A young security company rents out guarding by the hour. It needs its first ten machines in the hands of site operators this year: four-wheeled patrol robots for depots, car parks and factory yards. An operator drives the robot by radio from a control room, watches through its cameras, and speaks and listens through it. It works outdoors by day and night, in rain, dust and wheel spray, over asphalt, ramps, door sills and hoses.

People will walk near it. Anyone beside it, and the operator at a distance, must be able to stop it. It must then stay put, even on a ramp and without power. Site staff charge it from the 48 V chargers they have, and one person must be able to take the battery pack out. They also need to reach the electronics without dismantling the vehicle.

The maker is a sheet-metal and welding shop with a small machine room. Its lathe takes 500 mm between centres, and its deburring tumbler takes pieces up to 300 mm long. There is no money for moulds or press tools.

| Need | Target or limit |
|---|---|
| Yearly volume | 10 |
| Cost to build | €12,000 each |
| Length | 1,500 mm at most |
| Gateway to pass, also while steering | 850 mm |
| Turn round between walls | 4.5 m apart |
| Mass, complete | 115 kg at most |
| Battery pack as lifted | 25 kg at most |
| Speed on the level | 8 km/h at least |
| Ramp, to climb and to hold without power | 15 % |
| Stop from full speed, dry asphalt | within 2 m |
| Running time | 2 h at 250 W average |
| Sill to pass under the belly | 30 mm |
| Push anywhere on the front guard | 400 N |
| Protection of the electronics | IP54 |
| All-round view | from 1 m above ground or higher |
| Main camera | aims over 300° round and 50° up |

**Design reasoning**

**What the yard asks of the chassis**

I size for 101 kg, or 991 N, with half on each axle. Rolling drag at 3 % is 30 N. A 15 % ramp adds 147 N, so the tyres must push with 177 N. For potholes and sills I take three times the static wheel load: 3 × 248 = 744 N.

On the level, drag at 8 km/h costs about 95 W from the battery. Computer, cameras, radio, lamp and brake coil take about 110 W, so the 250 W average is believable.

**Steer the front wheels, or skid?**

Skid steering saves the linkage. With a wheelbase of 775 mm and a track of 522 mm, though, turning on the spot means dragging four tyres sideways: 0.7 × 991 × 0.388 = 269 N m. That asks 515 N from each side, where the tyres grip with only 347 N. A much shorter wheelbase would cure it, but leaves no room for the batteries between the axles. I steer the front wheels.

The rear axle is one solid shaft without a differential, which saves a gearbox and a second half shaft. Its tyres scrub in bends with up to 2 × 174 N × 0.261 m = 91 N m. The front tyres need 117 N sideways to overcome that, and have about 347 N on dry ground.

**One motor, one chain**

The 800 W geared motor gives 15 N m at 500 rpm. Sprockets of 18 and 54 teeth make that about 43 N m at the axle after losses, or 260 N at the 165 mm tyre radius, against the 177 N needed. Speed is about 10 km/h. The chain pulls 43 / 0.082 = 525 N.

The motor rides on the swingarm, so suspension travel doesn't change the chain's centres. The price is about 5.6 kg of unsprung mass. Slots in the plate tension the chain.

The motor guard leaves the chain open from the side below and ahead of it, where a hand could reach in. A closed aluminium guard on the swingarm therefore covers the chain and both sprockets. It weighs about 0.7 kg, and comes off once the motor guard, the left rear wheel and its hub are off.

The 20 mm axle runs in two 6004 bearings. At 744 N a wheel, bending at the bearing is 744 × 0.193 = 144 N m, or 184 MPa, and about 217 MPa at the weaker section beside it, where the first keyway begins. C45 yields at 305 MPa or more, so it carries both once. Fatigue at the keyway, where bending reverses each turn, isn't shown and must be worked out before release.

**Stopping, and staying stopped**

The motor's spring-applied brake holds 24 N m at its shaft and so 72 N m at the axle. The ramp needs 24 N m. It falls in when a stop button, the radio stop or a lost supply breaks its coil. With a button on the rear panel alone, a person in front would have to walk round or call to the operator, so the front, the rear and both sides each have one, all in series. Those on the sides stay 1 mm inside the tyres' width.

A hand release lets staff push a dead robot. Left latched, it would let the robot roll down a ramp after the next stop, so it springs back when let go. Its lever sits low, behind the hole in the motor guard, and still needs a pull that someone pushing upright can hold.

That brake works through the chain, so a cable disc brake on the axle backs it up. Its actuator is fed ahead of the stop buttons and still works after a stop. It needs 25 / 12 = 2.1 s for its full stroke, so it is a backup and no emergency brake.

**Steering that survives a kerb**

Turning both standing tyres takes about 0.7 × 496 × 0.035 = 12 N m, if I take 35 mm as the friction radius of their contact patches. An 8 N m gearmotor through 18 and 54 teeth gives about 23 N m at the column. A slip clutch set to 12 N m lets go when a wheel is struck, which limits the load on the teeth. The encoder reads the column itself, so a slip doesn't lose the steering angle.

**Springs under a low skirt**

A beam axle on a middle pivot would be simpler, but passes each blow to the cameras. The front has equal double arms with coil-overs; the rear has a swingarm with one. The skirt's edge lies only 35 mm higher than the tyres, so the wheels rise 20 mm in front and 27 mm behind. The pivots of arms, kingpins and swingarm all use the same acetal bush on a clamped steel spacer, so one spare fits them all.

**A frame that drives without its hull**

A load-bearing sheet hull would save the frame, but the wheels' loads would then work on its seals, and it couldn't be lifted off for repairs. Two loops of 20 × 2 mm tube carry the running gear, and the hull stands on six rubber mounts. With roof and deck lid off, six nuts and the chassis plugs free it.

A moulded hull loses on cost: a €10,000 mould adds €1,000 to each robot in a year of ten. The hull is 2 mm 5052 sheet, laser cut, folded and welded. Panels too long for the tumbler get their edges broken by hand.

Foam seals lie under roof, hatch and deck lid. Vents, fan and loudspeaker face down through the floor, and leads pass glands or grommets.

**Batteries one person can lift**

Two hours at 250 W is 500 Wh. Four 12 V, 14 Ah lead batteries in series match the site's 48 V chargers in voltage and hold 672 Wh. Whether those suit sealed lead and the 5 A charge socket must be asked of the buyer. Lithium would save more than 10 kg, but the mass limit allows lead and the cost aim favours it. The box slides out to the left between two lips, after one plug and four screws.

**Eyes above the bonnets**

A 30 mm mast puts the panoramic camera's dome top at 1,134 mm. The main camera pans and tilts on worm servos that hold without power. Its weight asks at most 0.94 × 9.81 × 0.079 = 0.73 N m of the 2 N m tilt servo. One lead loops on the shelf below everything that turns, which is simpler to seal than a slip ring, and 350° of pan is enough.

**Made in tens**

Brackets and panels are laser cut and folded; tubes are sawn, coped or bent; pivots and hubs are turned. The 544 mm rear axle is too long for the lathe's centres, so each end has to be turned with the rest in the spindle's bore. Rims are spun on one mandrel, and the gear cover is sintered nylon. Motors, dampers, tyres, caliper, cameras and electronics are bought, except for the control board.

**Building and mending it**

Weldments are coated, then bushed. Steering goes in first, followed by front suspension, the complete swingarm, bumper, battery bay and wheels. The fitted-out hull drops on, then electronics, roof and deck equipment. The hatch gives daily access; the roof comes off with four screws.

**Check against the brief**

- Volume: met; no piece needs a mould or press tool.
- Cost: not costed; the parts list must be priced before release. Folded sheet, lead batteries, a solid axle and bought units serve it.
- Length: met, 1,280 mm over the corner cameras.
- Gateway: met, about 660 mm straight and 750 mm at full lock.
- Turning: about 4.0 m by geometry; to be tested, since the solid axle pushes wide on wet ground.
- Mass: met. The first estimate was 92 kg; the pieces add up to about 101 kg.
- Battery pack: met, about 23 kg, of which the batteries are 18.4 kg.
- Speed: met, about 10 km/h.
- Ramp: met, 260 N against 177 N to climb, and 72 N m against 24 N m to hold with the chain whole. Holding with a broken chain is missed until the disc has its spring.
- Stopping: about 1.5 m at 2.5 m/s² once the brake grips; to be tested. If relays and brake take over 0.17 s, the controller must cap the speed. With a broken chain it is missed, because the disc brake is slow. A spring must apply the disc instead whenever the stop circuit opens or the supply fails, and the hand release must lift this brake too. The spring's force and travel, what holds it off while driving, and one pull for both brakes have still to be worked out, and the model doesn't have them.
- Running time: met on rated capacity, at 74 % discharge; cold weather is to be tested. Age and frost can each take a fifth, and both leave 430 Wh: too little, so the pack needs more capacity or an earlier change.
- Sill: met, 50 mm under the skids at rest and about 42 mm at full bump.
- Front guard: met. The worst place is a leg above its stay, with the push on the bar's tip: 558 N × 78 mm gives 192 MPa in S235.
- IP54: to be tested on the hull. The battery box only sheds spray, because it must vent.
- All-round view: met, above 1,090 mm; only the whip antenna, under 3 mm thick at that height, crosses it.
- Main camera: met, 350° round and 60° up. Downward tilt is limited by bearing, to clear lamp and lid.

Besides the axle's fatigue and the ageing pack, two weak spots remain. The corner cameras stand 14 mm ahead of the bumper, so a flat wall meets them first and the ultrasonic sensors must prevent that. If they can't be shown to, the bumper's stays and tabs must grow by more than 14 mm. The disc brake still lacks its spring, and the hand release its pull, and no robot may go to a site until both are in.

design.py (build123d, millimetres) builds the pieces and their assembly, and ends with product, the parts list, where each made piece names the folder of its shop programs. Its other words: bodies: what moves as one, the first standing still; joins: how the copies of a body hold; joints: a tree, each at 0 in the pose drawn; stops: copies that meet at the end of a range; loops: pins that close a linkage; couples: gears, screws, belts and cables; rolls: how it runs on the floor; springs: their two ends; cables: drawn only; order: each copy with the way it comes from, and how far; show: about six seconds of the product at work; along: threaded on before the wire is fixed; bends: pressed aside as the other moves; yearly: how many are made in a year; spec: the ratings, loads, sizes and flows of such a product; drives: what moves each axis. Part 1 of 5:

FILE: design.py
"""Four-wheeled security patrol robot: a welded aluminium hull on a small quad chassis. x is forward, y left, z up."""
from contextlib import contextmanager
from math import acos, atan2, cos, degrees, hypot, pi, radians, sin, sqrt, tan

from build123d import *
from build123d.topology import SkipClean


# Wheels
TYRE_R, TREAD_DEPTH, TREAD_PITCHES = 165, 5, 16
FRONT_X, REAR_X, WHEEL_Y = 390, -385, 261
RIM_T, BEAD_R, FLANGE_R, RIM_DEPTH, RIM_BEND = 1.5, 76, 85, 57, 4  # 152 bead seat of a 6 inch rim
VALVE_Z, VALVE_HOLE, VALVE_BEND = 16, 11.5, 45  # ETRTO valve hole; the stem is bent outward, so that an air chuck clears the hub
SIDEWALL_RIB = (124, 67)  # radius, and half the width over it
HUB_D, HUB_IN, HUB_OUT, HUB_FLANGE_D, HUB_FLANGE_T, WHEEL_PCD, HUB_BORE, HUB_SPACER_BORE = 44, -34, 12, 104, 10, 86, 30, 16
B6202, B6004, B6001, B6802 = (15, 35, 11), (20, 42, 12), (12, 28, 8), (15, 24, 5)  # bore, outside, width
SEAT_FIT = 0.02  # N7 seats for the outer rings

# Frame
TUBE_D, TUBE_WALL, TUBE_BEND = 20, 2, 40
RAIL_Y, RAIL_LOW, RAIL_TOP = 65, 138, 400
POST_X, POST_TOP, POST_SLANT = 505, 318, 60
RAIL_LOW_END, RAIL_TOP_END = -165, -355
CROSS_D, PLATE_T, BULKHEAD_TOP = 16, 4, 420
OUTRIGGER_X, OUTRIGGER = (-330, 20, 320), (30, 520, 20, 1.5)  # width, length, height, wall
MOUNT_Y, MOUNT_D, MOUNT_H, MOUNT_STUD = 243, 25, 15, 12
BUMPER_X, BUMPER_Y, BUMPER_TOP, BUMPER_RUNG, BUMPER_FOOT, BUMPER_TOE = 617, 69, 349, 262, 146, 548
BUMPER_BAR_D, BUMPER_LEG_D, BUMPER_RUNG_D, BUMPER_WALL, BUMPER_LEG_BEND = 18, 16, 12, 1.5, 45
WING_Y, WING_ANGLE, WING_L, WING_BEND = 96, 55, 48, 36
UPPER_LUG_X, LOWER_LUG_X = 529, 520

# Pivots: two acetal bushes in a sleeve turn on a spacer that an M8 bolt clamps
SLEEVE_D, BUSH_D, BUSH_L, BUSH_FLANGE, SPACER_D, PIVOT_PLAY = 22, 16, 12, 2, 12, 0.5
FORK_PLAY = 0.4  # each fork is so much wider than its spacer, 0.24 once both are coated; the bolt draws it shut
LONG_SLEEVE, SHORT_SLEEVE = 78, 36
LONG_GAP, SHORT_GAP = (n + 2 * BUSH_FLANGE + PIVOT_PLAY + FORK_PLAY for n in (LONG_SLEEVE, SHORT_SLEEVE))
PIVOT_HOLE, SPACER_BORE = 8.3, 8.4

# Front suspension
ARM_IN, ARM_OUT, ARM_LOW, ARM_UP, ARM_D, ARM_SPREAD, ARM_SPLAY = 30, 142, 108, 232, 14, 27, 9
ARM_L = ARM_OUT - ARM_IN
UPRIGHT_FACE, KINGPIN_Y, LUG_T = 160, 185, 6
STUB_D, AXLE_THREAD, STUB_END = 20, 12, 31
SHOCK_L, SHOCK_EYE_W, SHOCK_SEAT, SHOCK_LEAN, DAMPER_TOP = 150, 32, 24, 22, 90
SHOCK_REBOUND, SHOCK_BUMP, BUFFER_GAP, BUFFER_L = 10, 13, 8, 12  # at full bump the rear tyres are 11 under the hull's skirt
SHOCK_GAP = SHOCK_EYE_W + FORK_PLAY
SHOCK_FOOT = (98, 254)
SHOCK_HEAD = (SHOCK_FOOT[0] - SHOCK_L * sin(radians(SHOCK_LEAN)), SHOCK_FOOT[1] + SHOCK_L * cos(radians(SHOCK_LEAN)))
SPRING_D, SPRING_L = 40, SHOCK_L - 2 * SHOCK_SEAT

# Steering: sizes along the column count from the tie rods' balls
COLUMN_X, COLUMN_Z, RAKE, STEER_LOCK = 258, 154, 15, 32
COLUMN_D, COLUMN_TOP_D, COLUMN_FOOT, GEAR_DECK = 18, 14, -14, 190
PITMAN_L, PITMAN_Y, LEVER_T, STEER_ARM_L, BALL_W, ROD_END_L = 60, 13, 5, 61, 20, 36
TIE_ROD_Z, TIE_THREAD = 170, 22
MODULE, GEAR_TEETH, PINION_TEETH, GEAR_W, BACKLASH = 1.5, 54, 18, 12, 0.1
GEAR_HUB, GEAR_HUB_D, PINION_HUB_D = 12, 28, 20
GEAR_CENTRES = MODULE * (GEAR_TEETH + PINION_TEETH) / 2
GEAR_LEVEL = GEAR_DECK + 4
COLUMN_TOP = GEAR_LEVEL + GEAR_W + GEAR_HUB + 2
STOP_R, STOP_ANGLE, STEER_MOTOR_PCD, ENCODER_POST, BRIDGE_Y, BRIDGE_EDGE = 29, 32, 40, 45, 48, 54
MAGNET_RISE, COVER_WALL, COVER_ROOM = 9.5, 2.5, (44, 25)
GEAR_BOLT = (15, 345)
CUP_D, CUP_SPIGOT = 38, 24

# Swingarm and drive
PIVOT_X, PIVOT_Z, PIVOT_POST_T, SWING_Y, SWING_T = -135, 190, 6, 40, 6
SWING_GAP = 2 * RAIL_Y + TUBE_D
SHIM_D, SHIM_T = 24, 1.5  # a shim at each end of the pivot's spacer, picked from 0.5 to 2.5 to suit the welded frame
SWING_SPACER = SWING_GAP - 2 * SHIM_T - FORK_PLAY
SWING_SLEEVE = SWING_SPACER - 2 * BUSH_FLANGE - PIVOT_PLAY
BRACE_X, REAR_LEAN, TAB_REACH = -255, 15, 26
REAR_SHOCK_SPAN = SHOCK_L + 2 * TAB_REACH
BRACE_Z = RAIL_TOP - REAR_SHOCK_SPAN * cos(radians(REAR_LEAN))
CROSS_X = BRACE_X + REAR_SHOCK_SPAN * sin(radians(REAR_LEAN))
CARRIER_D, CARRIER_BORE, CARRIER_Y, AXLE_D, AXLE_TUBE = 52, 38, 74, 20, (21, 25)
AXLE_END, AXLE_TAP, AXLE_CAP_T, AXLE_LEAD = WHEEL_Y + HUB_OUT - 1, 22, 5, 1
AXLE_SEAT_D, AXLE_RELIEF_D = AXLE_D - 0.025, 19.7  # the seats are g6 once plated: they slide into the bearings, and the end bolts clamp the inner rings
COLLAR_W, COLLAR_PLAY = 6, 1.6  # a collar keeps each spacer between two bearings in line until its axle is in
KEY_W, KEY_L, KEY_DEPTH, KEYWAY_TO = 6, 25, 3.5, AXLE_D / 2 + 2.8  # DIN 6885
DRIVE_HUB_L, DRIVE_HUB_D, DRIVE_FLANGE_D, DRIVE_PCD, CHAIN_Y = 30, 34, 66, 50, 86
KEY_Y = (CARRIER_Y + DRIVE_HUB_L / 2, WHEEL_Y + (HUB_IN + HUB_OUT) / 2)
CHAIN_PITCH, ROLLER_D, SPROCKET_T, BIG_TEETH, SMALL_TEETH, CHAIN_CENTRES, MOTOR_ANGLE = 9.525, 6.35, 5, 54, 18, 152.1, 110  # 70 links of ISO 606 06B
MOTOR_X, MOTOR_Z = REAR_X + CHAIN_CENTRES * cos(radians(MOTOR_ANGLE)), TYRE_R + CHAIN_CENTRES * sin(radians(MOTOR_ANGLE))
MOTOR_BOLTS, MOTOR_SLOT = 40, 4
RELEASE_Z, RELEASE_R, RELEASE_L = -152, 58, 40  # the hand release of the motor's brake
CHAIN_ROOM, CHAIN_POST, CHAIN_POST_D, CHAIN_POST_L = (92, 38), (105, 20), 10, 68  # the chain guard's inside radii round axle and motor, 6 off the chain, and its posts between the chain's two runs
DISC_D, DISC_T, PAD_R, CALIPER_ANGLE, CALIPER_EARS, CALIPER_LEVER = 140, 3, 60, 40, (88, 32), 50
SKID_D, SKID_X, SKID_Z, SKID_LEGS = 10, (-470, -310), 55, (-435, -332)
BRAKE_X, BRAKE_STROKE, BRAKE_FEET, BRAKE_STOP, BRAKE_DROP = 55, 25, (45, 26), 165, 17
SHEATH_BEND = 50  # the brake cable runs in two wide bends, clear of the rear coil-over
BRAKE_Z = RAIL_TOP - TUBE_D / 2 - 3

# Battery bay
BAY_X, BAY_L, BAY_W, BAY_SEAM, BAY_WALL_TOP, BAY_TOP = 54, 230, 420, 255, 283, 320
BEARER_T, BEARER_L, BEARER_W, BAY_BOLTS, BAY_HOLE = 3, 408, 52, (102, 190), 7.5
SHEET, EDGE_BREAK = 2, 0.3
BOX_L, BOX_W = (n - 2 * SHEET - 1 for n in (BAY_L, BAY_W))
GUIDE_H, GUIDE_PLAY, STOP_PLAY = 16, 0.5, 0.3  # the box slides between two lips to a stop, and its screws then find their nuts
GUIDE_X = [BAY_X + s * (BOX_L / 2 + GUIDE_PLAY) for s in (-1, 1)]
GUIDE_EAR, GUIDE_EAR_LOW, GUIDE_EAR_PLAY, GUIDE_SCREWS = (-100, -79), 117, 0.1, [(-90, 125), (-90, 138)]
TRAY_X, TRAY_W, TRAY_EDGE, TRAY_BOLT = (-106, GUIDE_X[1] - SHEET), 426, 43, (-74, 100)
TRAY_Z = RAIL_LOW + TUBE_D / 2 + BEARER_T + SHEET
BOX_FLOOR = TRAY_Z + SHEET
POCKET, POCKET_Z = (152, 64, 27), 194
POCKET_LIP = 18  # the pocket runs up behind the wall, for the fingers to hook
BATTERY, BATTERY_GAP, DIVIDER_W, PAD_T = (99, 151, 104), 40, 28, 10  # 6-DZM-14 traction batteries in two rows
BATTERY_Y = (BATTERY_GAP + BATTERY[1]) / 2
STRAP_W, STRAP_L, STRAP_FOOT, STRAP_BOLT, FUSE_BOLT, LID_BOLTS = 130, 220, 22, 42, 35, (77, 90)
CUSHION, CUSHION_T, CUSHION_GAP = (110, 10), 6, 4.3
BATTERY_TOP = BOX_FLOOR + BATTERY[2]
STRAP_Z = BATTERY_TOP + CUSHION_GAP
LID_VENT, LID_VENTS = (40, 4), (40, 150)  # 6 cm2 at the highest point, where IEC 62485 asks 4 for this pack
PLUG_AT, PLUG_FOOT, LEAD_Z, LEAD_D = (-178, 172), 262, 298, 14
PLUG_NOSE, PLUG_PIN, PLUG_PIN_X, PLUG_BOLTS = 48, 7, 10, 30

# Hull
HULL_L, HULL_W, HULL_LOW, HULL_TOP, HULL_LEDGE = 1070, 600, 365, 627, 42
FLOOR_Z = RAIL_TOP + TUBE_D / 2 + OUTRIGGER[2] + MOUNT_H
FLOOR_TOP = FLOOR_Z + SHEET
DECK_X, DECK_W, DECK_TOP = (-525, -170), 584, 780
DECK_LID_X, DECK_LID_W, LID_H = (-510, -188), 568, 22
SEAL_T, SEAL_GAP = 5, 3.3  # foam under the lids' rims, and what they leave of it
HATCH_SEAL_T, HATCH_SEAL_W, HATCH_GAP, CAM_RAMP = 4, 4, 2.9, 3.5  # soft EPDM sponge, 15 kPa at this squeeze: 50 N and 0.9 N m at the lock
WASHER_T, ORING, ORING_GROOVE = 1, (60, 2), (1.5, 2.7)  # sealing washers; O-rings under the corner cameras and the dome, and their groove's depth and width
ROOF_X, ROOF_W = (-168, 529), 582
ROOF_TOP = HULL_TOP + LID_H
ROOF_BOLTS = [(x, s * 274) for x in (-30, 480) for s in (1, -1)]
DECK_LID_BOLTS = [(x, s * 150) for x in (-496, -202) for s in (1, -1)]
FRAME_X, FRAME_W, FRAME_H, FRAME_T = (35, 425), 574, 30, 3
HATCH_X, HATCH_W, HATCH_LAP = (50, 388), 536, 24
HATCH_Z = ROOF_TOP + HATCH_GAP
SLAT, SLAT_X, SLAT_Y, SLAT_BOLT = (270, 15, 6), 215, (-180, -60, 60, 180), 85
RIB_L, RIB_H = 460, 30
HINGE_X, HINGE_Z, HINGE_Y, HINGE_HOLES, LOCK_X = 394, 660, 120, (-42, 15, 14), 96
LOCK_D, LOCK_FLATS, LOCK_PLAY = 19, 16, 0.2  # the standard double-D of a 19 mm cam lock, which keeps its body from turning in the hatch
CORNER_CAM, SONAR, CORNER_CAM_BOLT = (263, 514), (245, 383), 22
CAM_BASE_H, CAM_BASE_FLOOR, CAM_THREAD, CAM_BACK = 24, 5, 56, 12
GUARD_X, GUARD_W = (-530, -405), 274
GUARD_LOW, HAND_HOLE = 120, ((-120, -50), (252, 322))  # down past the chain's rear nip; y and z of the hole for the brake's hand release
GUARD_BOLTS = [(x, s * (GUARD_W / 2 + 13)) for x in (-505, -425) for s in (1, -1)]
STOP_AT, KEY_AT, CHARGE_AT = (0, 575), (90, 575), (-90, 575)  # y and z on the rear panel; the front has a stop button at the same place
SIDE_STOP_X = -80  # and each side has one at the same height
FAN_AT, FAN_BOLTS, SPEAKER_AT, SPEAKER_BOLTS, VENT_AT = (-435, -40), 35.75, (455, 0), 42, (465, -100)  # the fan draws from inside the motor guard, out of the tyres' spray
MOTOR_GLANDS, STEERING_GLAND, ENCODER_GLAND, BRAKE_GLANDS = ((-285, -104), (-250, -104), (-215, -104)), (245, 250), (196, 250), ((110, -250), (142, -250))
SONAR_GLANDS = [(i * 485, k * SONAR[0]) for i in (1, -1) for k in (1, -1)]
FLOOR_GLANDS = {16: MOTOR_GLANDS[:1], 12: [*MOTOR_GLANDS[1:], STEERING_GLAND, ENCODER_GLAND, *BRAKE_GLANDS, *SONAR_GLANDS]}
BUSH_HOLE, BUSH_CABLE = 12, 5  # for the sealing grommet behind each camera, dome and radio, and the lead that it grips

# Deck equipment
SHELF_T, SHELF_FRONT, SHELF_TOP, SHELF_LIP = 3, -56, 772, 24
SHELF_BOLTS = [(y, 756) for y in (-255, -90, 150, 225)]
PAN_X, PAN_Y, TILT_Z, PAN_RING_D, PAN_RING_H, PAN_SERVO_BOLTS, HORN_BOLTS = -105, -15, 818, 62, 10, (12, 20), 4.5
YOKE_Z, YOKE_W, YOKE_T, CRADLE_W, CRADLE_X, CRADLE_TOP = SHELF_TOP + PAN_RING_H + 2, 50, 3, 41, (-20, 105), 14.5
TILT_SERVO_BOLTS, TILT_SHAFT_D, CAMERA_BOLTS, CRADLE_LOW = (20, 30), 14, (52, 88), -10
HEAD_LEAD_D, CLIP_T, CLIP_DROP = 6, 1.2, 17  # the head's one lead, and its clip on the yoke
CAMERA_R, CAMERA_X = 50, (-35, 125)
LAMP_X, LAMP_Y, LAMP_Z, LAMP_W, LAMP_H, LAMP_LEG_X, LAMP_LEG_Y, LAMP_PIVOT_Z = -130, 228, 898, 170, 134, -148, 56, 820
WHIP_AT, WHIP_TOP, MIC_AT, SHELF_GLANDS = (-130, -210), 1530, (278, 757), ((-125, 107), (-122, 252))
DOME_AT, DOME_BOLT = (-437, 232), 18
MAST_D, MAST_Z, MAST_PLATE, MAST_BOLTS, MAST_HOLE_Z, MAST_HOLE_D, MAST_CAP_D, MAST_CAP_PCD = 30, (672, 1068), (80, 90), (30, 30), 725, 16, 94, 85
MAST_PLATE_T, MAST_BACKING_Z = 6, (634, 774)
MAST_FLANGE_T, MAST_SCREWS = 4, 6
MAST_X = DECK_X[0] - MAST_PLATE_T - MAST_D / 2
STICKS = [(-377, -1, 735, -18), (-282, -1, 760, 17), (-462, 1, 760, -95)]  # x, side, z, lean
RADIO_AT, RADIO_BOLT, WALL_GROMMET, WALL_GLAND = (-80, 712), 30, (69, 724), (261, 735)

# Electronics plate and what stands on it: x, y, length, width, height
PLATE_X, PLATE_W, PLATE_POST, PLATE_BOLTS = (-115, 375), 440, 10, [(x, s * 205) for x in (-100, 130, 360) for s in (1, -1)]
PLATE_Z = FLOOR_Z + PLATE_POST
PLATE_TOP = PLATE_Z + PLATE_T
UNITS = {"Motor controller": (-40, -5, 110, 80, 40), "Contactor": (-60, 110, 56, 44, 60), "Converter": (60, 160, 74, 70, 32), "Fuse block": (85, 60, 60, 90, 30), "Main relay": (5, 62, 30, 30, 36),
         "Computer": (260, -135, 150, 110, 45), "Video server": (-10, -135, 130, 90, 30), "Router": (115, -40, 80, 60, 28), "Amplifier": (300, -25, 70, 50, 25),
         "Pack fuse block": (-50, 168, 60, 44, 30), "Stop receiver": (120, -135, 60, 70, 30)}
BOARD_AT, BOARD, BOARD_HOLES, BOARD_POST = (250, 110), (150, 90, 1.6), (70, 40), 12
BOARD_PLUGS = {"supply": (-54, -37), "stop": (-37, -37), "steering": (-20, -37), "contactor": (-3, -37), "holding": (14, -37), "brake": (37, -37), "lamp": (54, -37),
               "serial": (-38, 39), "pack": (-22, 39), "sonar": (-2, 39), "feedback": (15, 39), "encoder": (27, 39), "throttle": (41, 39), "servos": (56, 39)}

CUT = Mode.SUBTRACT


# Features that many pieces use. Each acts on the BuildPart that is open.
def polar(r, angle):
    return r * cos(radians(angle)), r * sin(radians(angle))


def circle_of(count, pcd, start=0):
    return [polar(pcd / 2, start + k * 360 / count) for k in range(count)]


def corners(a, b, centre=(0, 0)):
    return [(centre[0] + i * a, centre[1] + k * b) for i in (1, -1) for k in (1, -1)]


def xy(z=0):
    return Plane.XY.offset(z)


def xz(y=0):
    """The plane at y, with x and z as its coordinates. It looks toward -y."""
    return Plane.XZ.offset(-y)


def yz(x=0):
    return Plane.YZ.offset(x)


def block(xs, ys, zs, mode=Mode.ADD):
    with Locations((sum(xs) / 2, sum(ys) / 2, sum(zs) / 2)):
        Box(*(abs(b - a) for a, b in (xs, ys, zs)), mode=mode)


def both(half):
    return -half, half


def polygon(points):
    """The face of a polygon whose corners are (u, v) or (u, v, radius)."""
    area = sum(a[0] * b[1] - a[1] * b[0] for a, b in zip(points, [*points[1:], points[0]]))
    face = Face(Wire.make_polygon([Vector(p[0], p[1]) for p in points[::1 if area > 0 else -1]]))
    for p in points:
        if len(p) > 2 and p[2]:
            face = face.fillet_2d(p[2], [face.vertices().sort_by_distance((p[0], p[1], 0))[0]])
    return face


def prism(plane, points, amount, mode=Mode.ADD, each_way=False):
    with BuildSketch(plane) as sketch:
        add(polygon(points))
    extrude(sketch.sketch, amount, dir=plane.z_dir, both=each_way, mode=mode)


def rounded(us, vs, r):
    return [(us[0], vs[0], r), (us[1], vs[0], r), (us[1], vs[1], r), (us[0], vs[1], r)]


def discs(plane, points, d, amount, mode=Mode.ADD, each_way=False):
    with BuildSketch(plane) as sketch:
        with Locations(*[tuple(p) for p in points]):
            Circle(d / 2)
    extrude(sketch.sketch, amount, dir=plane.z_dir, both=each_way, mode=mode)


def holes(plane, points, d, reach=12):
    """Holes that reach so far to each side of the plane."""
    discs(plane, points, d, reach, CUT, True)


def slots(plane, points, length, width, angle=0, reach=12):
    with BuildSketch(plane) as sketch:
        with Locations(*points):
            SlotOverall(length, width, rotation=angle)
    extrude(sketch.sketch, reach, both=True, mode=CUT)


def hexagon(plane, across_flats, amount, mode=Mode.ADD):
    prism(plane, circle_of(6, across_flats / cos(pi / 6)), amount, mode)


def turned(profile, plane=Plane.XY, mode=Mode.ADD):
    """A profile of (r, z) or (r, z, corner radius), turned about the plane's normal."""
    with BuildSketch(Plane(plane.origin, plane.x_dir, -plane.y_dir)) as sketch:
        add(polygon(profile))
    revolve(sketch.sketch, Axis(plane.origin, plane.z_dir), mode=mode)


def ring(bore, d, z0, z1, outer=0.0, inner=0.0):
    """The profile of a plain ring, with chamfers on its outer and inner edges."""
    a, b = bore / 2, d / 2
    outside = [(b - outer, z0), (b, z0 + outer), (b, z1 - outer), (b - outer, z1)] if outer else [(b, z0), (b, z1)]
    return outside + ([(a + inner, z1), (a, z1 - inner), (a, z0 + inner), (a + inner, z0)] if inner else [(a, z1), (a, z0)])


def strip(line, t, r=None):
    """The section of a sheet, t thick, that is bent along this middle line with the inside radius r."""
    r, line = r or t, [Vector(*p) for p in line]
    ways = [(b - a).normalized() for a, b in zip(line, line[1:])]
    sides = {1: [], -1: []}
    for p, u, v in zip(line, [ways[0], *ways], [*ways, ways[-1]]):
        mitre, turn = Vector(-u.Y - v.Y, u.X + v.X) / (1 + u.dot(v)), u.cross(v).Z
        for s, side in sides.items():
            q = p + mitre * (s * t / 2)
            side.append((q.X, q.Y, 0 if abs(turn) < 1e-6 else r if turn * s > 0 else r + t))
    return sides[1] + sides[-1][::-1]


def channel(plane, width, back, tips, t, half_length, r=None):
    """A U of this outside width: its back's outer face at the height back, its legs' ends at tips."""
    u, v = (width - t) / 2, back + (t / 2 if tips > back else -t / 2)
    prism(plane, strip([(-u, tips), (-u, v), (u, v), (u, tips)], t, r), half_length, each_way=True)


def pan(length, width, height, t=SHEET, at=(0, 0)):
    """A tray folded from one blank, its back's outer face on z = 0. A negative height folds the walls down."""
    # Except on the battery box, its corners are TIG-welded shut before the finish; the beads aren't drawn
    edge, gap, start = 2 * t, t + 0.2, 2 * t * (1 if height > 0 else -1)
    channel(Plane((*at, 0), (1, 0, 0), (0, -1, 0)), length, 0, height, t, width / 2 - edge)
    channel(Plane((*at, 0), (0, 1, 0), (1, 0, 0)), width, 0, height, t, length / 2 - edge)
    for s in (1, -1):
        block((at[0] + s * (length / 2 - t), at[0] + s * length / 2), (at[1] - width / 2 + gap, at[1] + width / 2 - gap), (start, height))
        block((at[0] - length / 2 + gap, at[0] + length / 2 - gap), (at[1] + s * (width / 2 - t), at[1] + s * width / 2), (start, height))


def deburred(panel):
    """A panel too large to tumble, with the edges of its outline and windows broken on both faces."""
    with BuildPart() as part:
        add(panel)
        normals = {}
        for face in part.faces():
            for edge in face.edges().filter_by(lambda e: e.length > 4 * SHEET and not e.is_closed):
                normals.setdefault(edge, []).append(face.normal_at(edge @ 0.5))
        square = {edge: edge @ 0.5 for edge, (a, b) in normals.items() if a.get_angle(b) > 60}
        shut_in = lambda p: any(0 < (p - q).length < SHEET / 2 for q in square.values())  # where two walls meet inside a folded corner
        chamfer([edge for edge, middle in square.items() if not shut_in(middle)], EDGE_BREAK)
    return part.part


def bent_tube(points, d, wall, radius):
    with BuildLine() as path:
        FilletPolyline(*points, radius=radius)
    with BuildSketch(Plane(points[0], z_dir=Vector(points[1]) - Vector(points[0]))) as section:
        Circle(d / 2)
        Circle(d / 2 - wall, mode=CUT)
    sweep(section.sketch, path.wire())


def coped_reach(d, centres, mate_d):
    """Half the sawn length of a coped tube: its two horns keep a blunt end."""
    return round(centres / 2 - sqrt(mate_d ** 2 - (d - 2) ** 2) / 2, 1)


def coped_tube(d, wall, centres, mate_d, splay=0):
    """A tube along x, coped at both ends for two tubes whose axes cross its own so far apart. They lie along z, splayed about y."""
    reach = coped_reach(d, centres, mate_d)
    turned(ring(d - 2 * wall, d, -reach, reach), yz())
    for s in (1, -1):
        holes(Plane((s * centres / 2, 0, 0), (0, 1, 0), (sin(radians(splay)), 0, cos(radians(splay)))), [(0, 0)], mate_d, d)


def mid(pair):
    return sum(pair) / 2


def span(pair):
    return pair[1] - pair[0]


def frame_at(origin, z=(0, 0, 1), x=None):
    """A place: its origin, and the ways that its z and x point."""
    z = Vector(z).normalized()
    x = Vector(x or ((1, 0, 0) if abs(z.X) < 0.9 else (0, 1, 0)))
    return Plane(origin, x - z * x.dot(z), z).location


COLUMN = Pos(COLUMN_X, 0, COLUMN_Z) * Rot(0, -RAKE, 0)


def on_column(x, y, z):
    return (COLUMN * Pos(x, y, z)).position


TIE_INNER, TIE_OUTER = on_column(PITMAN_L, PITMAN_Y, 0), Vector(FRONT_X - STEER_ARM_L, KINGPIN_Y, TIE_ROD_Z)
TIE_ROD_L = (TIE_OUTER - TIE_INNER).length
BULKHEAD_BACK = FRONT_X - LONG_GAP / 2 - PLATE_T


# Frame
def frame_path():
    knee = POST_X - (RAIL_TOP - POST_TOP) / tan(radians(POST_SLANT))
    return [(RAIL_LOW_END, 0, RAIL_LOW), (POST_X, 0, RAIL_LOW), (POST_X, 0, POST_TOP), (knee, 0, RAIL_TOP), (RAIL_TOP_END, 0, RAIL_TOP)]


def make_frame_loop():
    with BuildPart() as part:
        bent_tube(frame_path(), TUBE_D, TUBE_WALL, TUBE_BEND)
    return part.part


def make_cross_tube():
    with BuildPart() as part:
        coped_tube(CROSS_D, TUBE_WALL, 2 * RAIL_Y, TUBE_D)
    return part.part


def bulkhead_as_cut():
    """Carries the arms, the coil-overs and the gear plate; in its plane x is the robot's y."""
    edge = RAIL_Y - 4
    with BuildPart() as part:
        prism(xy(), [(-46, ARM_LOW - 14, 12), (46, ARM_LOW - 14, 12), (edge, RAIL_LOW - 16), (edge, RAIL_LOW + 16), (46, 176, 20), (46, 362, 20), (edge, RAIL_TOP - 18), (edge, BULKHEAD_TOP, 4),
                     (-edge, BULKHEAD_TOP, 4), (-edge, RAIL_TOP - 18), (-46, 362, 20), (-46, 176, 20), (-edge, RAIL_LOW + 16), (-edge, RAIL_LOW - 16)], PLATE_T)
        holes(xy(), [(s * RAIL_Y, z) for s in (1, -1) for z in (RAIL_LOW, RAIL_TOP)], TUBE_D)
        for half, window in ((33, (ARM_LOW + 22, ARM_UP - 18)), (33, (ARM_UP + 18, GEAR_BOLT[1] - 14)), (26, (GEAR_BOLT[1] + 14, BULKHEAD_TOP - 16))):
            prism(xy(), rounded(both(half), window, 10), PLATE_T, CUT)
        holes(xy(), [(s * y, z) for s in (1, -1) for y, z in ((ARM_IN, ARM_LOW), (ARM_IN, ARM_UP), SHOCK_HEAD)], PIVOT_HOLE)
        holes(xy(), [(s * GEAR_BOLT[0], GEAR_BOLT[1]) for s in (1, -1)], 6.6)
    return part.part


def make_bulkhead():
    return deburred(bulkhead_as_cut())


def make_pivot_post():
    with BuildPart() as part:
        prism(xy(), rounded(both(22), (RAIL_LOW - 10, RAIL_TOP + 10), 4), PIVOT_POST_T)
        holes(xy(), [(0, PIVOT_Z)], PIVOT_HOLE)
        slots(xy(), [(0, 300)], 130, 18, 90)
    return part.part


def make_outrigger():
    width, length, height, wall = OUTRIGGER
    with BuildPart() as part:
        prism(xz(), rounded(both(width / 2), (0, height), 2 * wall), length / 2, each_way=True)
        prism(xz(), rounded(both(width / 2 - wall), (wall, height - wall), wall), length / 2, CUT, True)
        holes(xy(height), [(0, y) for y in both(MOUNT_Y)], 6.6, wall)
        holes(xy(), [(0, y) for y in both(MOUNT_Y)], 16, wall)  # for the socket on the mount's nut
    return part.part


def tray_bearer_as_cut():
    """An angle across the lower rails; x = 0 is the battery box's bolts."""
    back, t = TRAY_BOLT[0] - (BAY_X - BAY_BOLTS[0]) - 11, BEARER_T
    with BuildPart() as part:
        prism(xz(), strip([(back, t / 2), (back + BEARER_W + 6, t / 2), (back + BEARER_W + 6, -26)], t), BEARER_L / 2, each_way=True)
        for y in both(RAIL_Y):
            block((back + BEARER_W - 4, back + BEARER_W + 10), (y - 10.5, y + 10.5), (-27, t), CUT)
        for s in (1, -1):  # cut back for the tyre at full lock
            prism(xy(), [(back, s * (TRAY_BOLT[1] + 14)), (-11, s * (TRAY_BOLT[1] + 40), 10), (-11, s * BEARER_L / 2), (back, s * BEARER_L / 2)], t, CUT)
        holes(xy(), [(0, y) for y in both(BAY_BOLTS[1])], BAY_HOLE, t)
        holes(xy(), [(back + 11, y) for y in both(TRAY_BOLT[1])], 6.6, t)
    return part.part


def make_tray_bearer():
    return deburred(tray_bearer_as_cut())


def make_foot_plate():
    """Lies under the lower rails; its tongue is bent square to the column."""
    level, middle = RAIL_LOW - TUBE_D / 2 - PLATE_T / 2, COLUMN_FOOT - 4 - PLATE_T / 2
    centre, tip = on_column(0, 0, middle), on_column(28, 0, middle)
    knee = centre.X - (centre.Z - level) / tan(radians(RAKE))
    with BuildPart() as part:
        prism(xz(), strip([(knee - 52, level), (knee, level), (tip.X, tip.Z)], PLATE_T), 40, each_way=True)
        block((knee - 52, knee - 12), both(RAIL_Y + 8), (level - PLATE_T / 2, level + PLATE_T / 2))
        holes(Plane(COLUMN * Pos(0, 0, middle)), [(0, 0)], CUP_SPIGOT + 0.3)
    return part.part


def make_foot_cup():
    """Holds the column's 6001 bearing, and drains through its spigot."""
    seat, top = (B6001[1] - SEAT_FIT) / 2, B6001[2] + 1
    with BuildPart() as part:
        turned([(8, -9), (CUP_SPIGOT / 2 - 0.5, -9), (CUP_SPIGOT / 2, -8.5), (CUP_SPIGOT / 2, -4), (CUP_D / 2, -4), (CUP_D / 2, top - 0.5), (CUP_D / 2 - 0.5, top),
                (seat + 0.5, top), (seat, top - 0.5), (seat, 0), (11.5, 0), (11.5, -1), (8, -1)])
    return part.part


def make_brake_bracket():
    """Hangs under the upper rails: carries the brake actuator and the stop of its cable."""
    t = BEARER_T
    with BuildPart() as part:
        prism(xz(), strip([(60, -t / 2), (-BRAKE_STOP, -t / 2), (-BRAKE_STOP, -36)], t), 36, each_way=True)
        for x in (40 - BRAKE_STOP, 40):
            block((x - 20, x + 20), both(RAIL_Y + 8), (-t, 0))
        holes(xy(), corners(*BRAKE_FEET), 6.4)
        holes(yz(-BRAKE_STOP), [(0, -t - BRAKE_DROP)], 6.2)
    return part.part


def make_upper_lug():
    with BuildPart() as part:
        prism(xy(), [(POST_X + TUBE_D / 2 - UPPER_LUG_X, -14), (11, -11, 9), (11, 11, 9), (POST_X + TUBE_D / 2 - UPPER_LUG_X, 14)], PLATE_T)
        holes(xy(), [(0, 0)], 9)
    return part.part


def make_lower_lug():
    """Its root follows the frame's bend."""
    with BuildPart() as part:
        prism(xy(), [(-34, -2), (0, -12, 9), (12, -10, 6), (12, 6, 6), (-6, 26), (-30, 26)], PLATE_T)
        holes(xy(), [(POST_X - TUBE_BEND - LOWER_LUG_X, RAIL_LOW + TUBE_BEND - BUMPER_FOOT)], 2 * TUBE_BEND + TUBE_D)
        holes(xy(), [(0, 0)], 9)
    return part.part


# Bumper
def bumper_bar_path():
    back, out = polar(WING_L, 90 - WING_ANGLE)
    return [(-back, -WING_Y - out, 0), (0, -WING_Y, 0), (0, WING_Y, 0), (-back, WING_Y + out, 0)]


def bumper_leg_path():
    return [(BUMPER_TOE - BUMPER_X, BUMPER_FOOT - BUMPER_TOP, 0), (0, BUMPER_FOOT - BUMPER_TOP, 0), (0, -5.5, 0)]


def make_bumper_bar():
    with BuildPart() as part:
        bent_tube(bumper_bar_path(), BUMPER_BAR_D, BUMPER_WALL, WING_BEND)
    return part.part


def make_bumper_leg():
    with BuildPart() as part:
        bent_tube(bumper_leg_path(), BUMPER_LEG_D, BUMPER_WALL, BUMPER_LEG_BEND)
        holes(xy(), [(0, 0)], BUMPER_BAR_D)
    return part.part


def make_bumper_rung():
    with BuildPart() as part:
        coped_tube(BUMPER_RUNG_D, BUMPER_WALL, 2 * BUMPER_Y, BUMPER_LEG_D)
    return part.part


def bumper_strap(length):
    with BuildPart() as part:
        prism(xy(), [(-10, -9, 8), (length, -9), (length, 9), (-10, 9, 8)], PLATE_T)
        holes(xy(), [(0, 0)], 9)
    return part.part


def make_bumper_stay():
    return bumper_strap(BUMPER_X - BUMPER_LEG_D / 2 - UPPER_LUG_X)


def make_bumper_tab():
    return bumper_strap(BUMPER_TOE - LOWER_LUG_X)


# Pivots
def tube(bore, d, length, outer=0.0, inner=0.0):
    with BuildPart() as part:
        turned(ring(bore, d, -length / 2, length / 2, outer, inner))
    return part.part


def sleeve_of(length):
    return tube(BUSH_D, SLEEVE_D, length, inner=0.5)


def spacer(length):
    """Precision tube, 12 x 1.8."""
    return tube(SPACER_BORE, SPACER_D, length, 0.5)


def make_long_sleeve():
    return sleeve_of(LONG_SLEEVE)


def make_short_sleeve():
    return sleeve_of(SHORT_SLEEVE)


def make_swingarm_sleeve():
    return sleeve_of(SWING_SLEEVE)


def make_long_spacer():
    return spacer(LONG_GAP - FORK_PLAY)


def make_short_spacer():
    return spacer(SHORT_GAP - FORK_PLAY)


def make_swingarm_spacer():
    return spacer(SWING_SPACER)


def make_shock_spacer():
    """Welded to the bulkhead, on a bolt through its hole."""
    return spacer((LONG_GAP - SHOCK_GAP) / 2)


def flanged_bush(bore, d, length, flange_d):
    """The flange stands on z = 0, the shank points down; it is 0.08 over its reamed seat."""
    r = d / 2 + 0.04
    with BuildPart() as part:
        turned([(bore / 2, -length), (r - 0.5, -length), (r, 1 - length), (r, 0), (flange_d / 2, 0), (flange_d / 2, BUSH_FLANGE - 0.8), (flange_d / 2 - 0.8, BUSH_FLANGE),
                (bore / 2 + 0.5, BUSH_FLANGE), (bore / 2, BUSH_FLANGE - 0.5)])
    return part.part


def make_pivot_bush():
    return flanged_bush(SPACER_D + 0.2, BUSH_D, BUSH_L, SLEEVE_D)


# Front suspension
def make_arm_tube():
    with BuildPart() as part:
        coped_tube(ARM_D, TUBE_WALL, ARM_L / cos(radians(ARM_SPLAY)), SLEEVE_D, ARM_SPLAY)
    return part.part


def make_shock_tab():
    foot = ARM_UP + ARM_D / 2 - SHOCK_FOOT[1]
    with BuildPart() as part:
        prism(xy(), [(-14, foot), (14, foot), (11, 11, 9), (-11, 11, 9)], PLATE_T)
        holes(xy(), [(0, 0)], PIVOT_HOLE)
    return part.part


def make_upright():
    """A channel whose cheeks take the arms' outer pivots; y = 0 is those pivots."""
    face = UPRIGHT_FACE - ARM_OUT
    with BuildPart() as part:
        channel(xy(mid((ARM_LOW, ARM_UP))), SHORT_GAP + 2 * PLATE_T, face, -13, PLATE_T, (ARM_UP - ARM_LOW) / 2 + 13)
        holes(yz(), [(0, ARM_LOW), (0, ARM_UP)], PIVOT_HOLE, SHORT_GAP)
    return part.part


def make_kingpin_lug():
    with BuildPart() as part:
        prism(xy(), [(-15, UPRIGHT_FACE - KINGPIN_Y), (15, UPRIGHT_FACE - KINGPIN_Y), (11, 11, 9.5), (-11, 11, 9.5)], LUG_T)
        holes(xy(), [(0, 0)], PIVOT_HOLE)
    return part.part


def threaded_end(shoulder, end, d=AXLE_THREAD, core=9.4, relief=3.5):
    """The profile from a shoulder over the relief and the thread to the axis."""
    s = 1 if end > shoulder else -1
    return [(core / 2, shoulder), (core / 2, shoulder + s * (relief - (d - core) / 2)), (d / 2, shoulder + s * relief), (d / 2, end - s * 1.2), (d / 2 - 1.2, end), (0, end)]


def make_stub_axle():
    """z = 0 is the middle of the wheel; the root is coped for the kingpin's sleeve."""
    root, seat = KINGPIN_Y - WHEEL_Y, B6202[0] / 2
    with BuildPart() as part:
        turned([(0, root + 6), (STUB_D / 2, root + 6), (STUB_D / 2, HUB_IN), (seat, HUB_IN), (seat, HUB_OUT - 1.5), (seat - 0.5, HUB_OUT - 1), *threaded_end(HUB_OUT - 1, STUB_END)])
        holes(xz(), [(0, root)], SLEEVE_D)
    return part.part


def make_steering_arm():
    """Straight on the side that passes the upright, and tapered on the wheel's side."""
    with BuildPart() as part:
        discs(xy(), [(0, 0)], 34, LEVER_T)
        prism(xy(), [(-STEER_ARM_L, -8), (0, -8), (0, 16), (-STEER_ARM_L, 9.5)], LEVER_T)
        discs(xy(), [(-STEER_ARM_L, 0)], 21, LEVER_T)
        holes(xy(), [(0, 0)], SLEEVE_D + 0.2)
        holes(xy(), [(-STEER_ARM_L, 0)], PIVOT_HOLE)
    return part.part


# Wheels: z = 0 is the joint of the rim's halves, and z points outward
def hub_outside():
    r, flange = HUB_D / 2, HUB_FLANGE_D / 2
    back, face = -RIM_T - HUB_FLANGE_T, -RIM_T
    return [(r - 1, HUB_IN), (r, HUB_IN + 1), (r, back), (flange - 1, back), (flange, back + 1), (flange, face - 1), (flange - 1, face), (r, face), (r, HUB_OUT - 1), (r - 1, HUB_OUT)]


def make_front_hub():
    seat, width = (B6202[1] - SEAT_FIT) / 2, B6202[2]
    with BuildPart() as part:
        turned([*hub_outside(), (seat + 0.5, HUB_OUT), (seat, HUB_OUT - 0.5), (seat, HUB_OUT - width), (HUB_BORE / 2, HUB_OUT - width), (HUB_BORE / 2, HUB_IN + width), (seat, HUB_IN + width), (seat, HUB_IN + 0.5), (seat + 0.5, HUB_IN)])
        holes(xy(), circle_of(3, WHEEL_PCD), 8)  # tapped M8
    return part.part


def collared_spacer(bore, d, length, housing_bore):
    """Lies between two inner rings; its collar rests in the housing's bore until the axle's chamfer lifts it."""
    a, b, collar, end = bore / 2, d / 2, (housing_bore - COLLAR_PLAY) / 2, length / 2
    half = [(collar, COLLAR_W / 2 - 0.5), (collar - 0.5, COLLAR_W / 2), (b, COLLAR_W / 2), (b, end - 0.3), (b - 0.3, end), (a + 0.5, end), (a, end - 0.5)]
    with BuildPart() as part:
        turned([*half, *[(r, -z) for r, z in half[::-1]]])
    return part.part


def make_hub_spacer():
    return collared_spacer(HUB_SPACER_BORE, 20, HUB_OUT - HUB_IN - 2 * B6202[2], HUB_BORE)


def keyed_bore(z0, z1):
    """The bore on the rear axle, with a DIN 6885 keyway on x."""
    block((0, KEYWAY_TO), both(KEY_W / 2), (z0, z1), CUT)
    r = AXLE_D / 2 + 0.015
    turned([(0, z0), (r + 0.5, z0), (r, z0 + 0.5), (r, z1 - 0.5), (r + 0.5, z1), (0, z1)], mode=CUT)


def make_rear_hub():
    with BuildPart() as part:
        turned([(0, HUB_IN), *hub_outside(), (0, HUB_OUT)])
        keyed_bore(HUB_IN, HUB_OUT)
        holes(xy(), circle_of(3, WHEEL_PCD), 8)  # tapped M8
    return part.part


def rim_line():
    """The middle of the rim's sheet: disc, well, bead seat, flange."""
    seat = BEAD_R - RIM_T / 2
    return [(HUB_D / 2 + 0.25, RIM_T / 2), (59, RIM_T / 2), (60, 28), (seat - 1, 33), (seat, RIM_DEPTH - 4), (FLANGE_R, RIM_DEPTH - 1)]


def make_inner_rim_half():
    """One weld round the well joins the two halves into an airtight drop-centre rim."""
    with BuildPart() as part:
        turned(strip(rim_line(), RIM_T, RIM_BEND))
        holes(xy(), circle_of(3, WHEEL_PCD), 9, 3)
    return part.part


def make_outer_rim_half():
    with BuildPart() as part:
        add(make_inner_rim_half())
        holes(yz(-60), [(0, VALVE_Z)], VALVE_HOLE, 4)
    return part.part


def tyre_body(lift, bead, mode=Mode.ADD):
    """The tyre's round body, lift under the top of its tread, down to a bead of this half width."""
    r, inside = TYRE_R - lift, BEAD_R + 0.3 - 5 * (mode == CUT)
    half = [(r, 12), (r - 3.5, 36 - lift / 4), (r - 14, 57 - 0.6 * lift), (120, 74 - 0.8 * lift, 30 - lift), (87, bead + 3), (inside, bead)]
    turned([*half, *[(a, -z, *radius) for a, z, *radius in half[::-1]]], mode=mode)


def make_tyre():
    """Staggered chevron and shoulder lugs on a hollow carcass, with a rib round each sidewall."""
    bead = RIM_DEPTH - 5.5
    chevron = [(-13, -4), (8, -7), (14, 8), (3, 19), (6, 26), (-6, 42), (-25, 39), (-14, 23), (-19, 16), (-8, 6)]
    shoulder = [(7, 39), (23, 31), (30, 46), (22, 80), (0, 80), (9, 49)]
    with SkipClean(), BuildPart() as part:
        with BuildSketch(*[Plane(Rot(0, 0, (k + 0.3) * 180 / TREAD_PITCHES) * Rot(180 * k, 0, 0) * yz(136).location) for k in range(2 * TREAD_PITCHES)]):
            add([polygon(chevron), polygon(shoulder)])
        extrude(amount=35)
        tyre_body(0, bead, Mode.INTERSECT)
        tyre_body(TREAD_DEPTH, bead)
        r, z = SIDEWALL_RIB
        turned([(r - 3, 3 - z), (r - 1, -z), (r + 1, -z), (r + 3, 3 - z), (r + 3, z - 3), (r + 1, z), (r - 1, z), (r - 3, z - 3)])
        tyre_body(TREAD_DEPTH + 7, bead - 9, CUT)
    return part.part


def make_tyre_valve():
    """z = 0 is the middle of the rim's wall, and y points out of the wheel."""
    with BuildPart() as part:
        turned([(0, -8), (5, -8), (5, -1), (VALVE_HOLE / 2 - 0.1, -1), (VALVE_HOLE / 2 - 0.1, 1.2), (7, 1.2), (7, 3), (4.5, 5), (4.5, 10, 2), (0, 10)])
        turned([(0, 0), (3.8, 0), (3.8, 9), (4.5, 9), (4.5, 19, 1), (0, 19)], Plane((0, 0, 7), (1, 0, 0), (0, *polar(1, 90 - VALVE_BEND))))
    return part.part


# Steering
def make_steering_column():
    foot, top = B6001[0] / 2, COLUMN_TOP_D / 2 - 0.01
    low, high = COLUMN_FOOT + B6001[2], GEAR_DECK - PLATE_T - BUSH_FLANGE - 0.5
    with BuildPart() as part:
        turned([(0, COLUMN_FOOT), (foot - 0.5, COLUMN_FOOT), (foot, COLUMN_FOOT + 0.5), (foot, low), (8, low), (COLUMN_D / 2, low + 1), (COLUMN_D / 2, high), (top, high),
                (top, COLUMN_TOP - 0.5), (top - 0.5, COLUMN_TOP), (0, COLUMN_TOP)])
        holes(xy(COLUMN_TOP), [(0, 0)], 6.1, 3)
        holes(xz(), [(0, GEAR_LEVEL + GEAR_W + GEAR_HUB / 2)], 5)
    return part.part


def make_pitman_plate():
    with BuildPart() as part:
        prism(xy(), [(-16, -14, 13), (PITMAN_L + 11, -PITMAN_Y - 13, 10), (PITMAN_L + 11, PITMAN_Y + 13, 10), (-16, 14, 13)], LEVER_T)
        holes(xy(), [(0, 0)], COLUMN_D + 0.2)
        holes(xy(), [(PITMAN_L, y) for y in both(PITMAN_Y)], PIVOT_HOLE)
    return part.part


def make_tie_rod():
    """M8 at both ends; each goes 12 into its rod end, and half a turn of one sets the toe by 0.6 degrees."""
    half = round(TIE_ROD_L / 2 - ROD_END_L + 12, 1)
    end = threaded_end(half - TIE_THREAD, half, 8, 6, 3)
    with BuildPart() as part:
        turned([*[(r, -z) for r, z in end[::-1]], (5, TIE_THREAD - half), (5, half - TIE_THREAD), *end])
    return part.part


def make_gear_plate():
    """Bolted to the rear bulkhead, and square to the column."""
    level, wall = GEAR_DECK - PLATE_T / 2, BULKHEAD_BACK - PLATE_T / 2
    centre, tail = on_column(0, 0, level), on_column(-42, 0, level)
    deck = Plane(COLUMN * Pos(0, 0, GEAR_DECK - PLATE_T))
    with BuildPart() as part:
        prism(xz(), strip([(tail.X, tail.Z), (wall, centre.Z + (wall - centre.X) * tan(radians(RAKE))), (wall, GEAR_BOLT[1] - 11)], PLATE_T), 29, each_way=True)
        prism(deck, [(-42, -29), (-14, -BRIDGE_EDGE, 8), (14, -BRIDGE_EDGE, 8), (100, -29), (100, 29), (14, BRIDGE_EDGE, 8), (-14, BRIDGE_EDGE, 8), (-42, 29)], PLATE_T)
        holes(deck, [(0, 0)], COLUMN_D)
        holes(deck, [(GEAR_CENTRES, 0)], 25.2)
        holes(deck, [(GEAR_CENTRES + x, y) for x, y in circle_of(4, STEER_MOTOR_PCD, 45)], 4.5)
        holes(deck, [(0, y) for y in both(BRIDGE_Y)], 4.5)
        with BuildSketch(deck):
            with BuildLine(mode=Mode.PRIVATE) as arc:
                CenterArc((0, 0), STOP_R, 180 - STOP_ANGLE, 2 * STOP_ANGLE)
            SlotArc(arc.wire(), 7)
        extrude(amount=PLATE_T + 1, both=True, mode=CUT)
        holes(yz(wall), [(y, GEAR_BOLT[1]) for y in both(GEAR_BOLT[0])], 6.6, PLATE_T)
    return part.part


def make_column_bush():
    return flanged_bush(COLUMN_TOP_D + 0.15, COLUMN_D, 7, 24)


def toothed(tooth, teeth):
    """The face inside a circular pattern of one tooth's outline."""
    return Face(Wire([edge.rotate(Axis.Z, k * 360 / teeth) for k in range(teeth) for edge in tooth.edges()]))


def spur_gear(teeth, bore, hub_d, pin_d):
    """Involute teeth, 20 degrees, with a tooth on x; the hub above them takes a cross pin."""
    pitch_r = MODULE * teeth / 2
    base, root, tip = pitch_r * cos(radians(20)), pitch_r - 1.25 * MODULE, pitch_r + MODULE
    involute = lambda r: tan(acos(min(base / r, 1))) - acos(min(base / r, 1))
    half = lambda r: degrees((pi * MODULE - 2 * BACKLASH) / 4 / pitch_r + involute(pitch_r) - involute(r))
    radii = (max(base, root), pitch_r, tip)
    with BuildPart() as part:
        with BuildLine(mode=Mode.PRIVATE) as tooth:
            for s in (1, -1):
                ThreePointArc(*[polar(r, s * half(r)) for r in radii])
                if base > root:
                    Line(polar(root, s * half(root)), polar(base, s * half(root)))
            Line(polar(tip, -half(tip)), polar(tip, half(tip)))
            Line(polar(root, half(root)), polar(root, 360 / teeth - half(root)))
        extrude(toothed(tooth, teeth), GEAR_W, dir=(0, 0, 1))
        top = GEAR_W + GEAR_HUB
        turned([(0, 0), (hub_d / 2 + 1, 0), (hub_d / 2 + 1, GEAR_W), (hub_d / 2, GEAR_W, 0.8), (hub_d / 2, top - 0.5), (hub_d / 2 - 0.5, top), (0, top)])
        turned([(0, 0), (bore / 2 + 0.5, 0), (bore / 2, 0.5), (bore / 2, top - 0.5), (bore / 2 + 0.5, top), (0, top)], mode=CUT)
        holes(xz(), [(0, GEAR_W + GEAR_HUB / 2)], pin_d, hub_d / 2 + 1)
    return part.part


def make_steering_gear():
    with BuildPart() as part:
        add(spur_gear(GEAR_TEETH, COLUMN_TOP_D, GEAR_HUB_D, 5))
        holes(xy(), [(-STOP_R, 0)], 6, GEAR_W)
    return part.part


def make_steering_pinion():
    return spur_gear(PINION_TEETH, 10, PINION_HUB_D, 4)


def make_magnet_holder():
    """Lifts the encoder's magnet clear of the steel column, which would short its field."""
    with BuildPart() as part:
        turned([(0, -2.8), (2.7, -2.8), (3, -2.5), (3, 0), (5, 0), (5, MAGNET_RISE), (0, MAGNET_RISE)])
        holes(xy(MAGNET_RISE), [(0, 0)], 6.1, 3)
    return part.part


def round_both_gears(wall, height, mode, room=COVER_ROOM, centres=GEAR_CENTRES):
    big, small = (r + wall for r in room)
    leave = degrees(acos((big - small) / centres))
    with BuildSketch() as sketch:
        with BuildLine():
            a, b = CenterArc((0, 0), big, leave, 360 - 2 * leave), CenterArc((centres, 0), small, -leave, 2 * leave)
            Line(a @ 1, b @ 0)
            Line(b @ 1, a @ 0)
        make_face()
    extrude(sketch.sketch, height, dir=(0, 0, 1), mode=mode)


def make_gear_cover():
    """Stands on the gear plate, keyed by the encoder's posts and kept down by its bridge."""
    height = ENCODER_POST - 0.3
    with BuildPart() as part:
        round_both_gears(COVER_WALL, height, Mode.ADD)
        prism(xy(), rounded(both(7.5), both(BRIDGE_Y + 6.5), 2), height)
        round_both_gears(0, height - COVER_WALL, CUT)
        for s in (1, -1):
            block(both(4.9), (s * (BRIDGE_Y - 7), s * (BRIDGE_Y + 4.3)), (0, height), CUT)
        holes(xy(height), [(0, 0)], 17)
    return part.part

def make_encoder_bridge():
    with BuildPart() as part:
        prism(xy(), [(-8, -BRIDGE_EDGE, 6), (8, -BRIDGE_EDGE, 6), (16, 0, 30), (8, BRIDGE_EDGE, 6), (-8, BRIDGE_EDGE, 6), (-16, 0, 30)], SHELF_T)
        holes(xy(), [(0, y) for y in both(BRIDGE_Y)], 4.5)
        holes(xy(), [(0, 0)], 16.2)
        holes(xy(), [(0, y) for y in both(17)], 3)  # tapped M3
    return part.part


# Swingarm: the plates are drawn in the robot's x and z
def from_axle(angle, out, across=0):
    (a, b), (c, d) = polar(out, angle), polar(across, angle + 90)
    return REAR_X + a + c, TYRE_R + b + d


def swingarm_plate(top):
    """The outline along the underside, with the skid's legs, closed by the given corners from the rear to the front."""
    (rear, front), foot = SKID_LEGS, SKID_Z + SKID_D / 2
    prism(xy(), [(PIVOT_X + 21, PIVOT_Z + 20, 18), (PIVOT_X + 21, PIVOT_Z - 20, 18), (-290, 158, 30), (front + 6, 118, 20), (front + 6, foot), (front - 6, foot), (front - 8, 122, 10),
                 (rear + 22, 122, 10), (rear + 6, foot), (rear - 6, foot), *top], SWING_T)
    holes(xy(), [(PIVOT_X, PIVOT_Z)], SLEEVE_D + 0.3)
    holes(xy(), [(BRACE_X, BRACE_Z)], CROSS_D + 0.3)
    holes(xy(), [(REAR_X, TYRE_R)], CARRIER_D + 0.3)
    holes(xy(), [Vector(BRACE_X, BRACE_Z) + Vector(*polar(TAB_REACH + 8, 90 - REAR_LEAN))], 38)  # clears the damper's bolt and its socket


def motor_bolts():
    return [from_axle(MOTOR_ANGLE, CHAIN_CENTRES + a, b) for a, b in corners(MOTOR_BOLTS, MOTOR_BOLTS)]


def caliper_bolts():
    return [from_axle(CALIPER_ANGLE, CALIPER_EARS[0], b) for b in both(CALIPER_EARS[1])]


def motor_side_plate_as_cut():
    far, half = CHAIN_CENTRES + MOTOR_BOLTS + 16, MOTOR_BOLTS + 13
    with BuildPart() as part:
        swingarm_plate([(REAR_X - 42, TYRE_R, 60), (*from_axle(MOTOR_ANGLE, 95, half), 30), (*from_axle(MOTOR_ANGLE, far, half), 10), (*from_axle(MOTOR_ANGLE, far, -half), 10), (*from_axle(MOTOR_ANGLE, 52, -half), 30)])
        slots(xy(), motor_bolts(), 9 + 2 * MOTOR_SLOT, 9, MOTOR_ANGLE)
        slots(xy(), [(MOTOR_X, MOTOR_Z)], 40 + 2 * MOTOR_SLOT, 40, MOTOR_ANGLE)
        holes(xy(), [from_axle(MOTOR_ANGLE, 70)], 46)
    return part.part


def make_motor_side_plate():
    return deburred(motor_side_plate_as_cut())


def brake_side_plate_as_cut():
    out, across = CALIPER_EARS[0] + 13, CALIPER_EARS[1] + 14
    with BuildPart() as part:
        swingarm_plate([(REAR_X - 40, TYRE_R + 26, 40), (*from_axle(CALIPER_ANGLE, out, across), 10), (BRACE_X - 30, BRACE_Z + 26, 30)])
        holes(xy(), caliper_bolts(), 6)  # tapped M6
    return part.part


def make_brake_side_plate():
    return deburred(brake_side_plate_as_cut())


# Chain guard: x runs from the axle to the motor, and z points outward
def chain_posts():
    return [(CHAIN_POST[0], v) for v in both(CHAIN_POST[1])]


def make_guard_post():
    with BuildPart() as part:
        discs(xy(), [(0, 0)], CHAIN_POST_D, CHAIN_POST_L)
        holes(xy(CHAIN_POST_L), [(0, 0)], 5)  # tapped M5
    return part.part


def make_chain_guard_back():
    """Lies on the motor side plate, keyed by the posts and the axle carrier, and is kept there by the rim."""
    with BuildPart() as part:
        round_both_gears(SHEET, SHEET, Mode.ADD, CHAIN_ROOM, CHAIN_CENTRES)
        holes(xy(), [(0, 0)], CARRIER_D + 0.3)
        holes(xy(), chain_posts(), CHAIN_POST_D + 0.5)
        slots(xy(), [(CHAIN_CENTRES, 0)], 40 + 2 * MOTOR_SLOT, 40)
        slots(xy(), [(CHAIN_CENTRES - MOTOR_BOLTS, v) for v in both(MOTOR_BOLTS)], 20 + 2 * MOTOR_SLOT, 20)  # for the motor's washers
    return part.part


def make_chain_guard_rim():
    """A strip bent round and welded shut, with a drain at its lowest point."""
    height, low = CHAIN_POST_L - SHEET, MOTOR_ANGLE + 90
    with BuildPart() as part:
        round_both_gears(SHEET, height, Mode.ADD, CHAIN_ROOM, CHAIN_CENTRES)
        round_both_gears(0, height, CUT, CHAIN_ROOM, CHAIN_CENTRES)
        holes(Plane((*polar(CHAIN_ROOM[0], low), height / 2), z_dir=(*polar(1, low), 0)), [(0, 0)], 6, 4)
    return part.part


def make_chain_guard_face():
    """Slides on over the axle, its sleeve and its key."""
    with BuildPart() as part:
        round_both_gears(SHEET, SHEET, Mode.ADD, CHAIN_ROOM, CHAIN_CENTRES)
        holes(xy(), [(0, 0)], AXLE_TUBE[1] + 5)
        holes(xy(), chain_posts(), 5.5)
    return part.part


def make_swingarm_brace():
    return tube(CROSS_D - 2 * TUBE_WALL, CROSS_D, 2 * (SWING_Y + SWING_T + 4))


def make_rear_shock_tab():
    with BuildPart() as part:
        prism(xy(), [(-15, -14, 13), (15, -14, 13), (11, TAB_REACH + 11, 9), (-11, TAB_REACH + 11, 9)], PLATE_T)
        holes(xy(), [(0, 0)], CROSS_D + 0.3)
        holes(xy(), [(0, TAB_REACH)], PIVOT_HOLE)
    return part.part


def make_axle_carrier():
    seat, floor = (B6004[1] - SEAT_FIT) / 2, CARRIER_Y - B6004[2]
    end = [(CARRIER_D / 2, CARRIER_Y - 0.5), (CARRIER_D / 2 - 0.5, CARRIER_Y), (seat + 0.5, CARRIER_Y), (seat, CARRIER_Y - 0.5), (seat, floor), (CARRIER_BORE / 2, floor)]
    with BuildPart() as part:
        turned([*end, *[(r, -z) for r, z in end[::-1]]])
    return part.part


def make_skid_rod():
    with BuildPart() as part:
        discs(xy(), [(0, 0)], SKID_D, span(SKID_X))
    return part.part


def axle_seats():
    """From the middle outward: the seat of a bearing and its drive hub, and that of a wheel's hub."""
    return (CARRIER_Y - B6004[2] - 2, CARRIER_Y + DRIVE_HUB_L + 2), (WHEEL_Y + HUB_IN - 2, AXLE_END)


def make_rear_axle():
    # Longer than the 500 between the lathe's centres, so its ends are tapped M10 for bolts, where the front wheels have nuts
    (a, b), (c, _) = axle_seats()
    seat, relief, floor = AXLE_SEAT_D / 2, AXLE_RELIEF_D / 2, AXLE_END - AXLE_TAP
    half = [(relief, a - 1), (seat, a), (seat, b), (relief, b + 1), (relief, c - 1), (seat, c), (seat, AXLE_END - AXLE_LEAD), (seat - AXLE_LEAD, AXLE_END),
            (5, AXLE_END), (5, floor), (4.25, floor), (4.25, floor - 5), (0, floor - 7.5)]
    with BuildPart() as part:
        turned([*[(r, -z) for r, z in half[::-1]], *half])
        slots(yz(AXLE_D / 2), [(0, s * z) for z in KEY_Y for s in (1, -1)], KEY_L, KEY_W, 90, KEY_DEPTH)
    return part.part


def make_axle_cap():
    return tube(10.5, 32, AXLE_CAP_T)


def make_bearing_spacer():
    return collared_spacer(*AXLE_TUBE, 2 * (CARRIER_Y - B6004[2]), CARRIER_BORE)


def make_axle_sleeve():
    return tube(*AXLE_TUBE, WHEEL_Y + HUB_IN - CARRIER_Y - DRIVE_HUB_L)


def make_drive_hub():
    """Carries the sprocket or the brake disc; its nose bears on the inner ring alone."""
    face, r, flange = CHAIN_Y - CARRIER_Y, DRIVE_HUB_D / 2, DRIVE_FLANGE_D / 2
    with BuildPart() as part:
        turned([(0, 0), (14.5, 0), (14.5, 3), (flange - 0.5, 3), (flange, 3.5), (flange, face - 0.5), (flange - 0.5, face), (r, face), (r, DRIVE_HUB_L - 1), (r - 1, DRIVE_HUB_L), (0, DRIVE_HUB_L)])
        keyed_bore(0, DRIVE_HUB_L)
        holes(xy(face), circle_of(4, DRIVE_PCD, 45), 6)  # tapped M6
    return part.part


def pitch_radius(teeth):
    return CHAIN_PITCH / 2 / sin(pi / teeth)
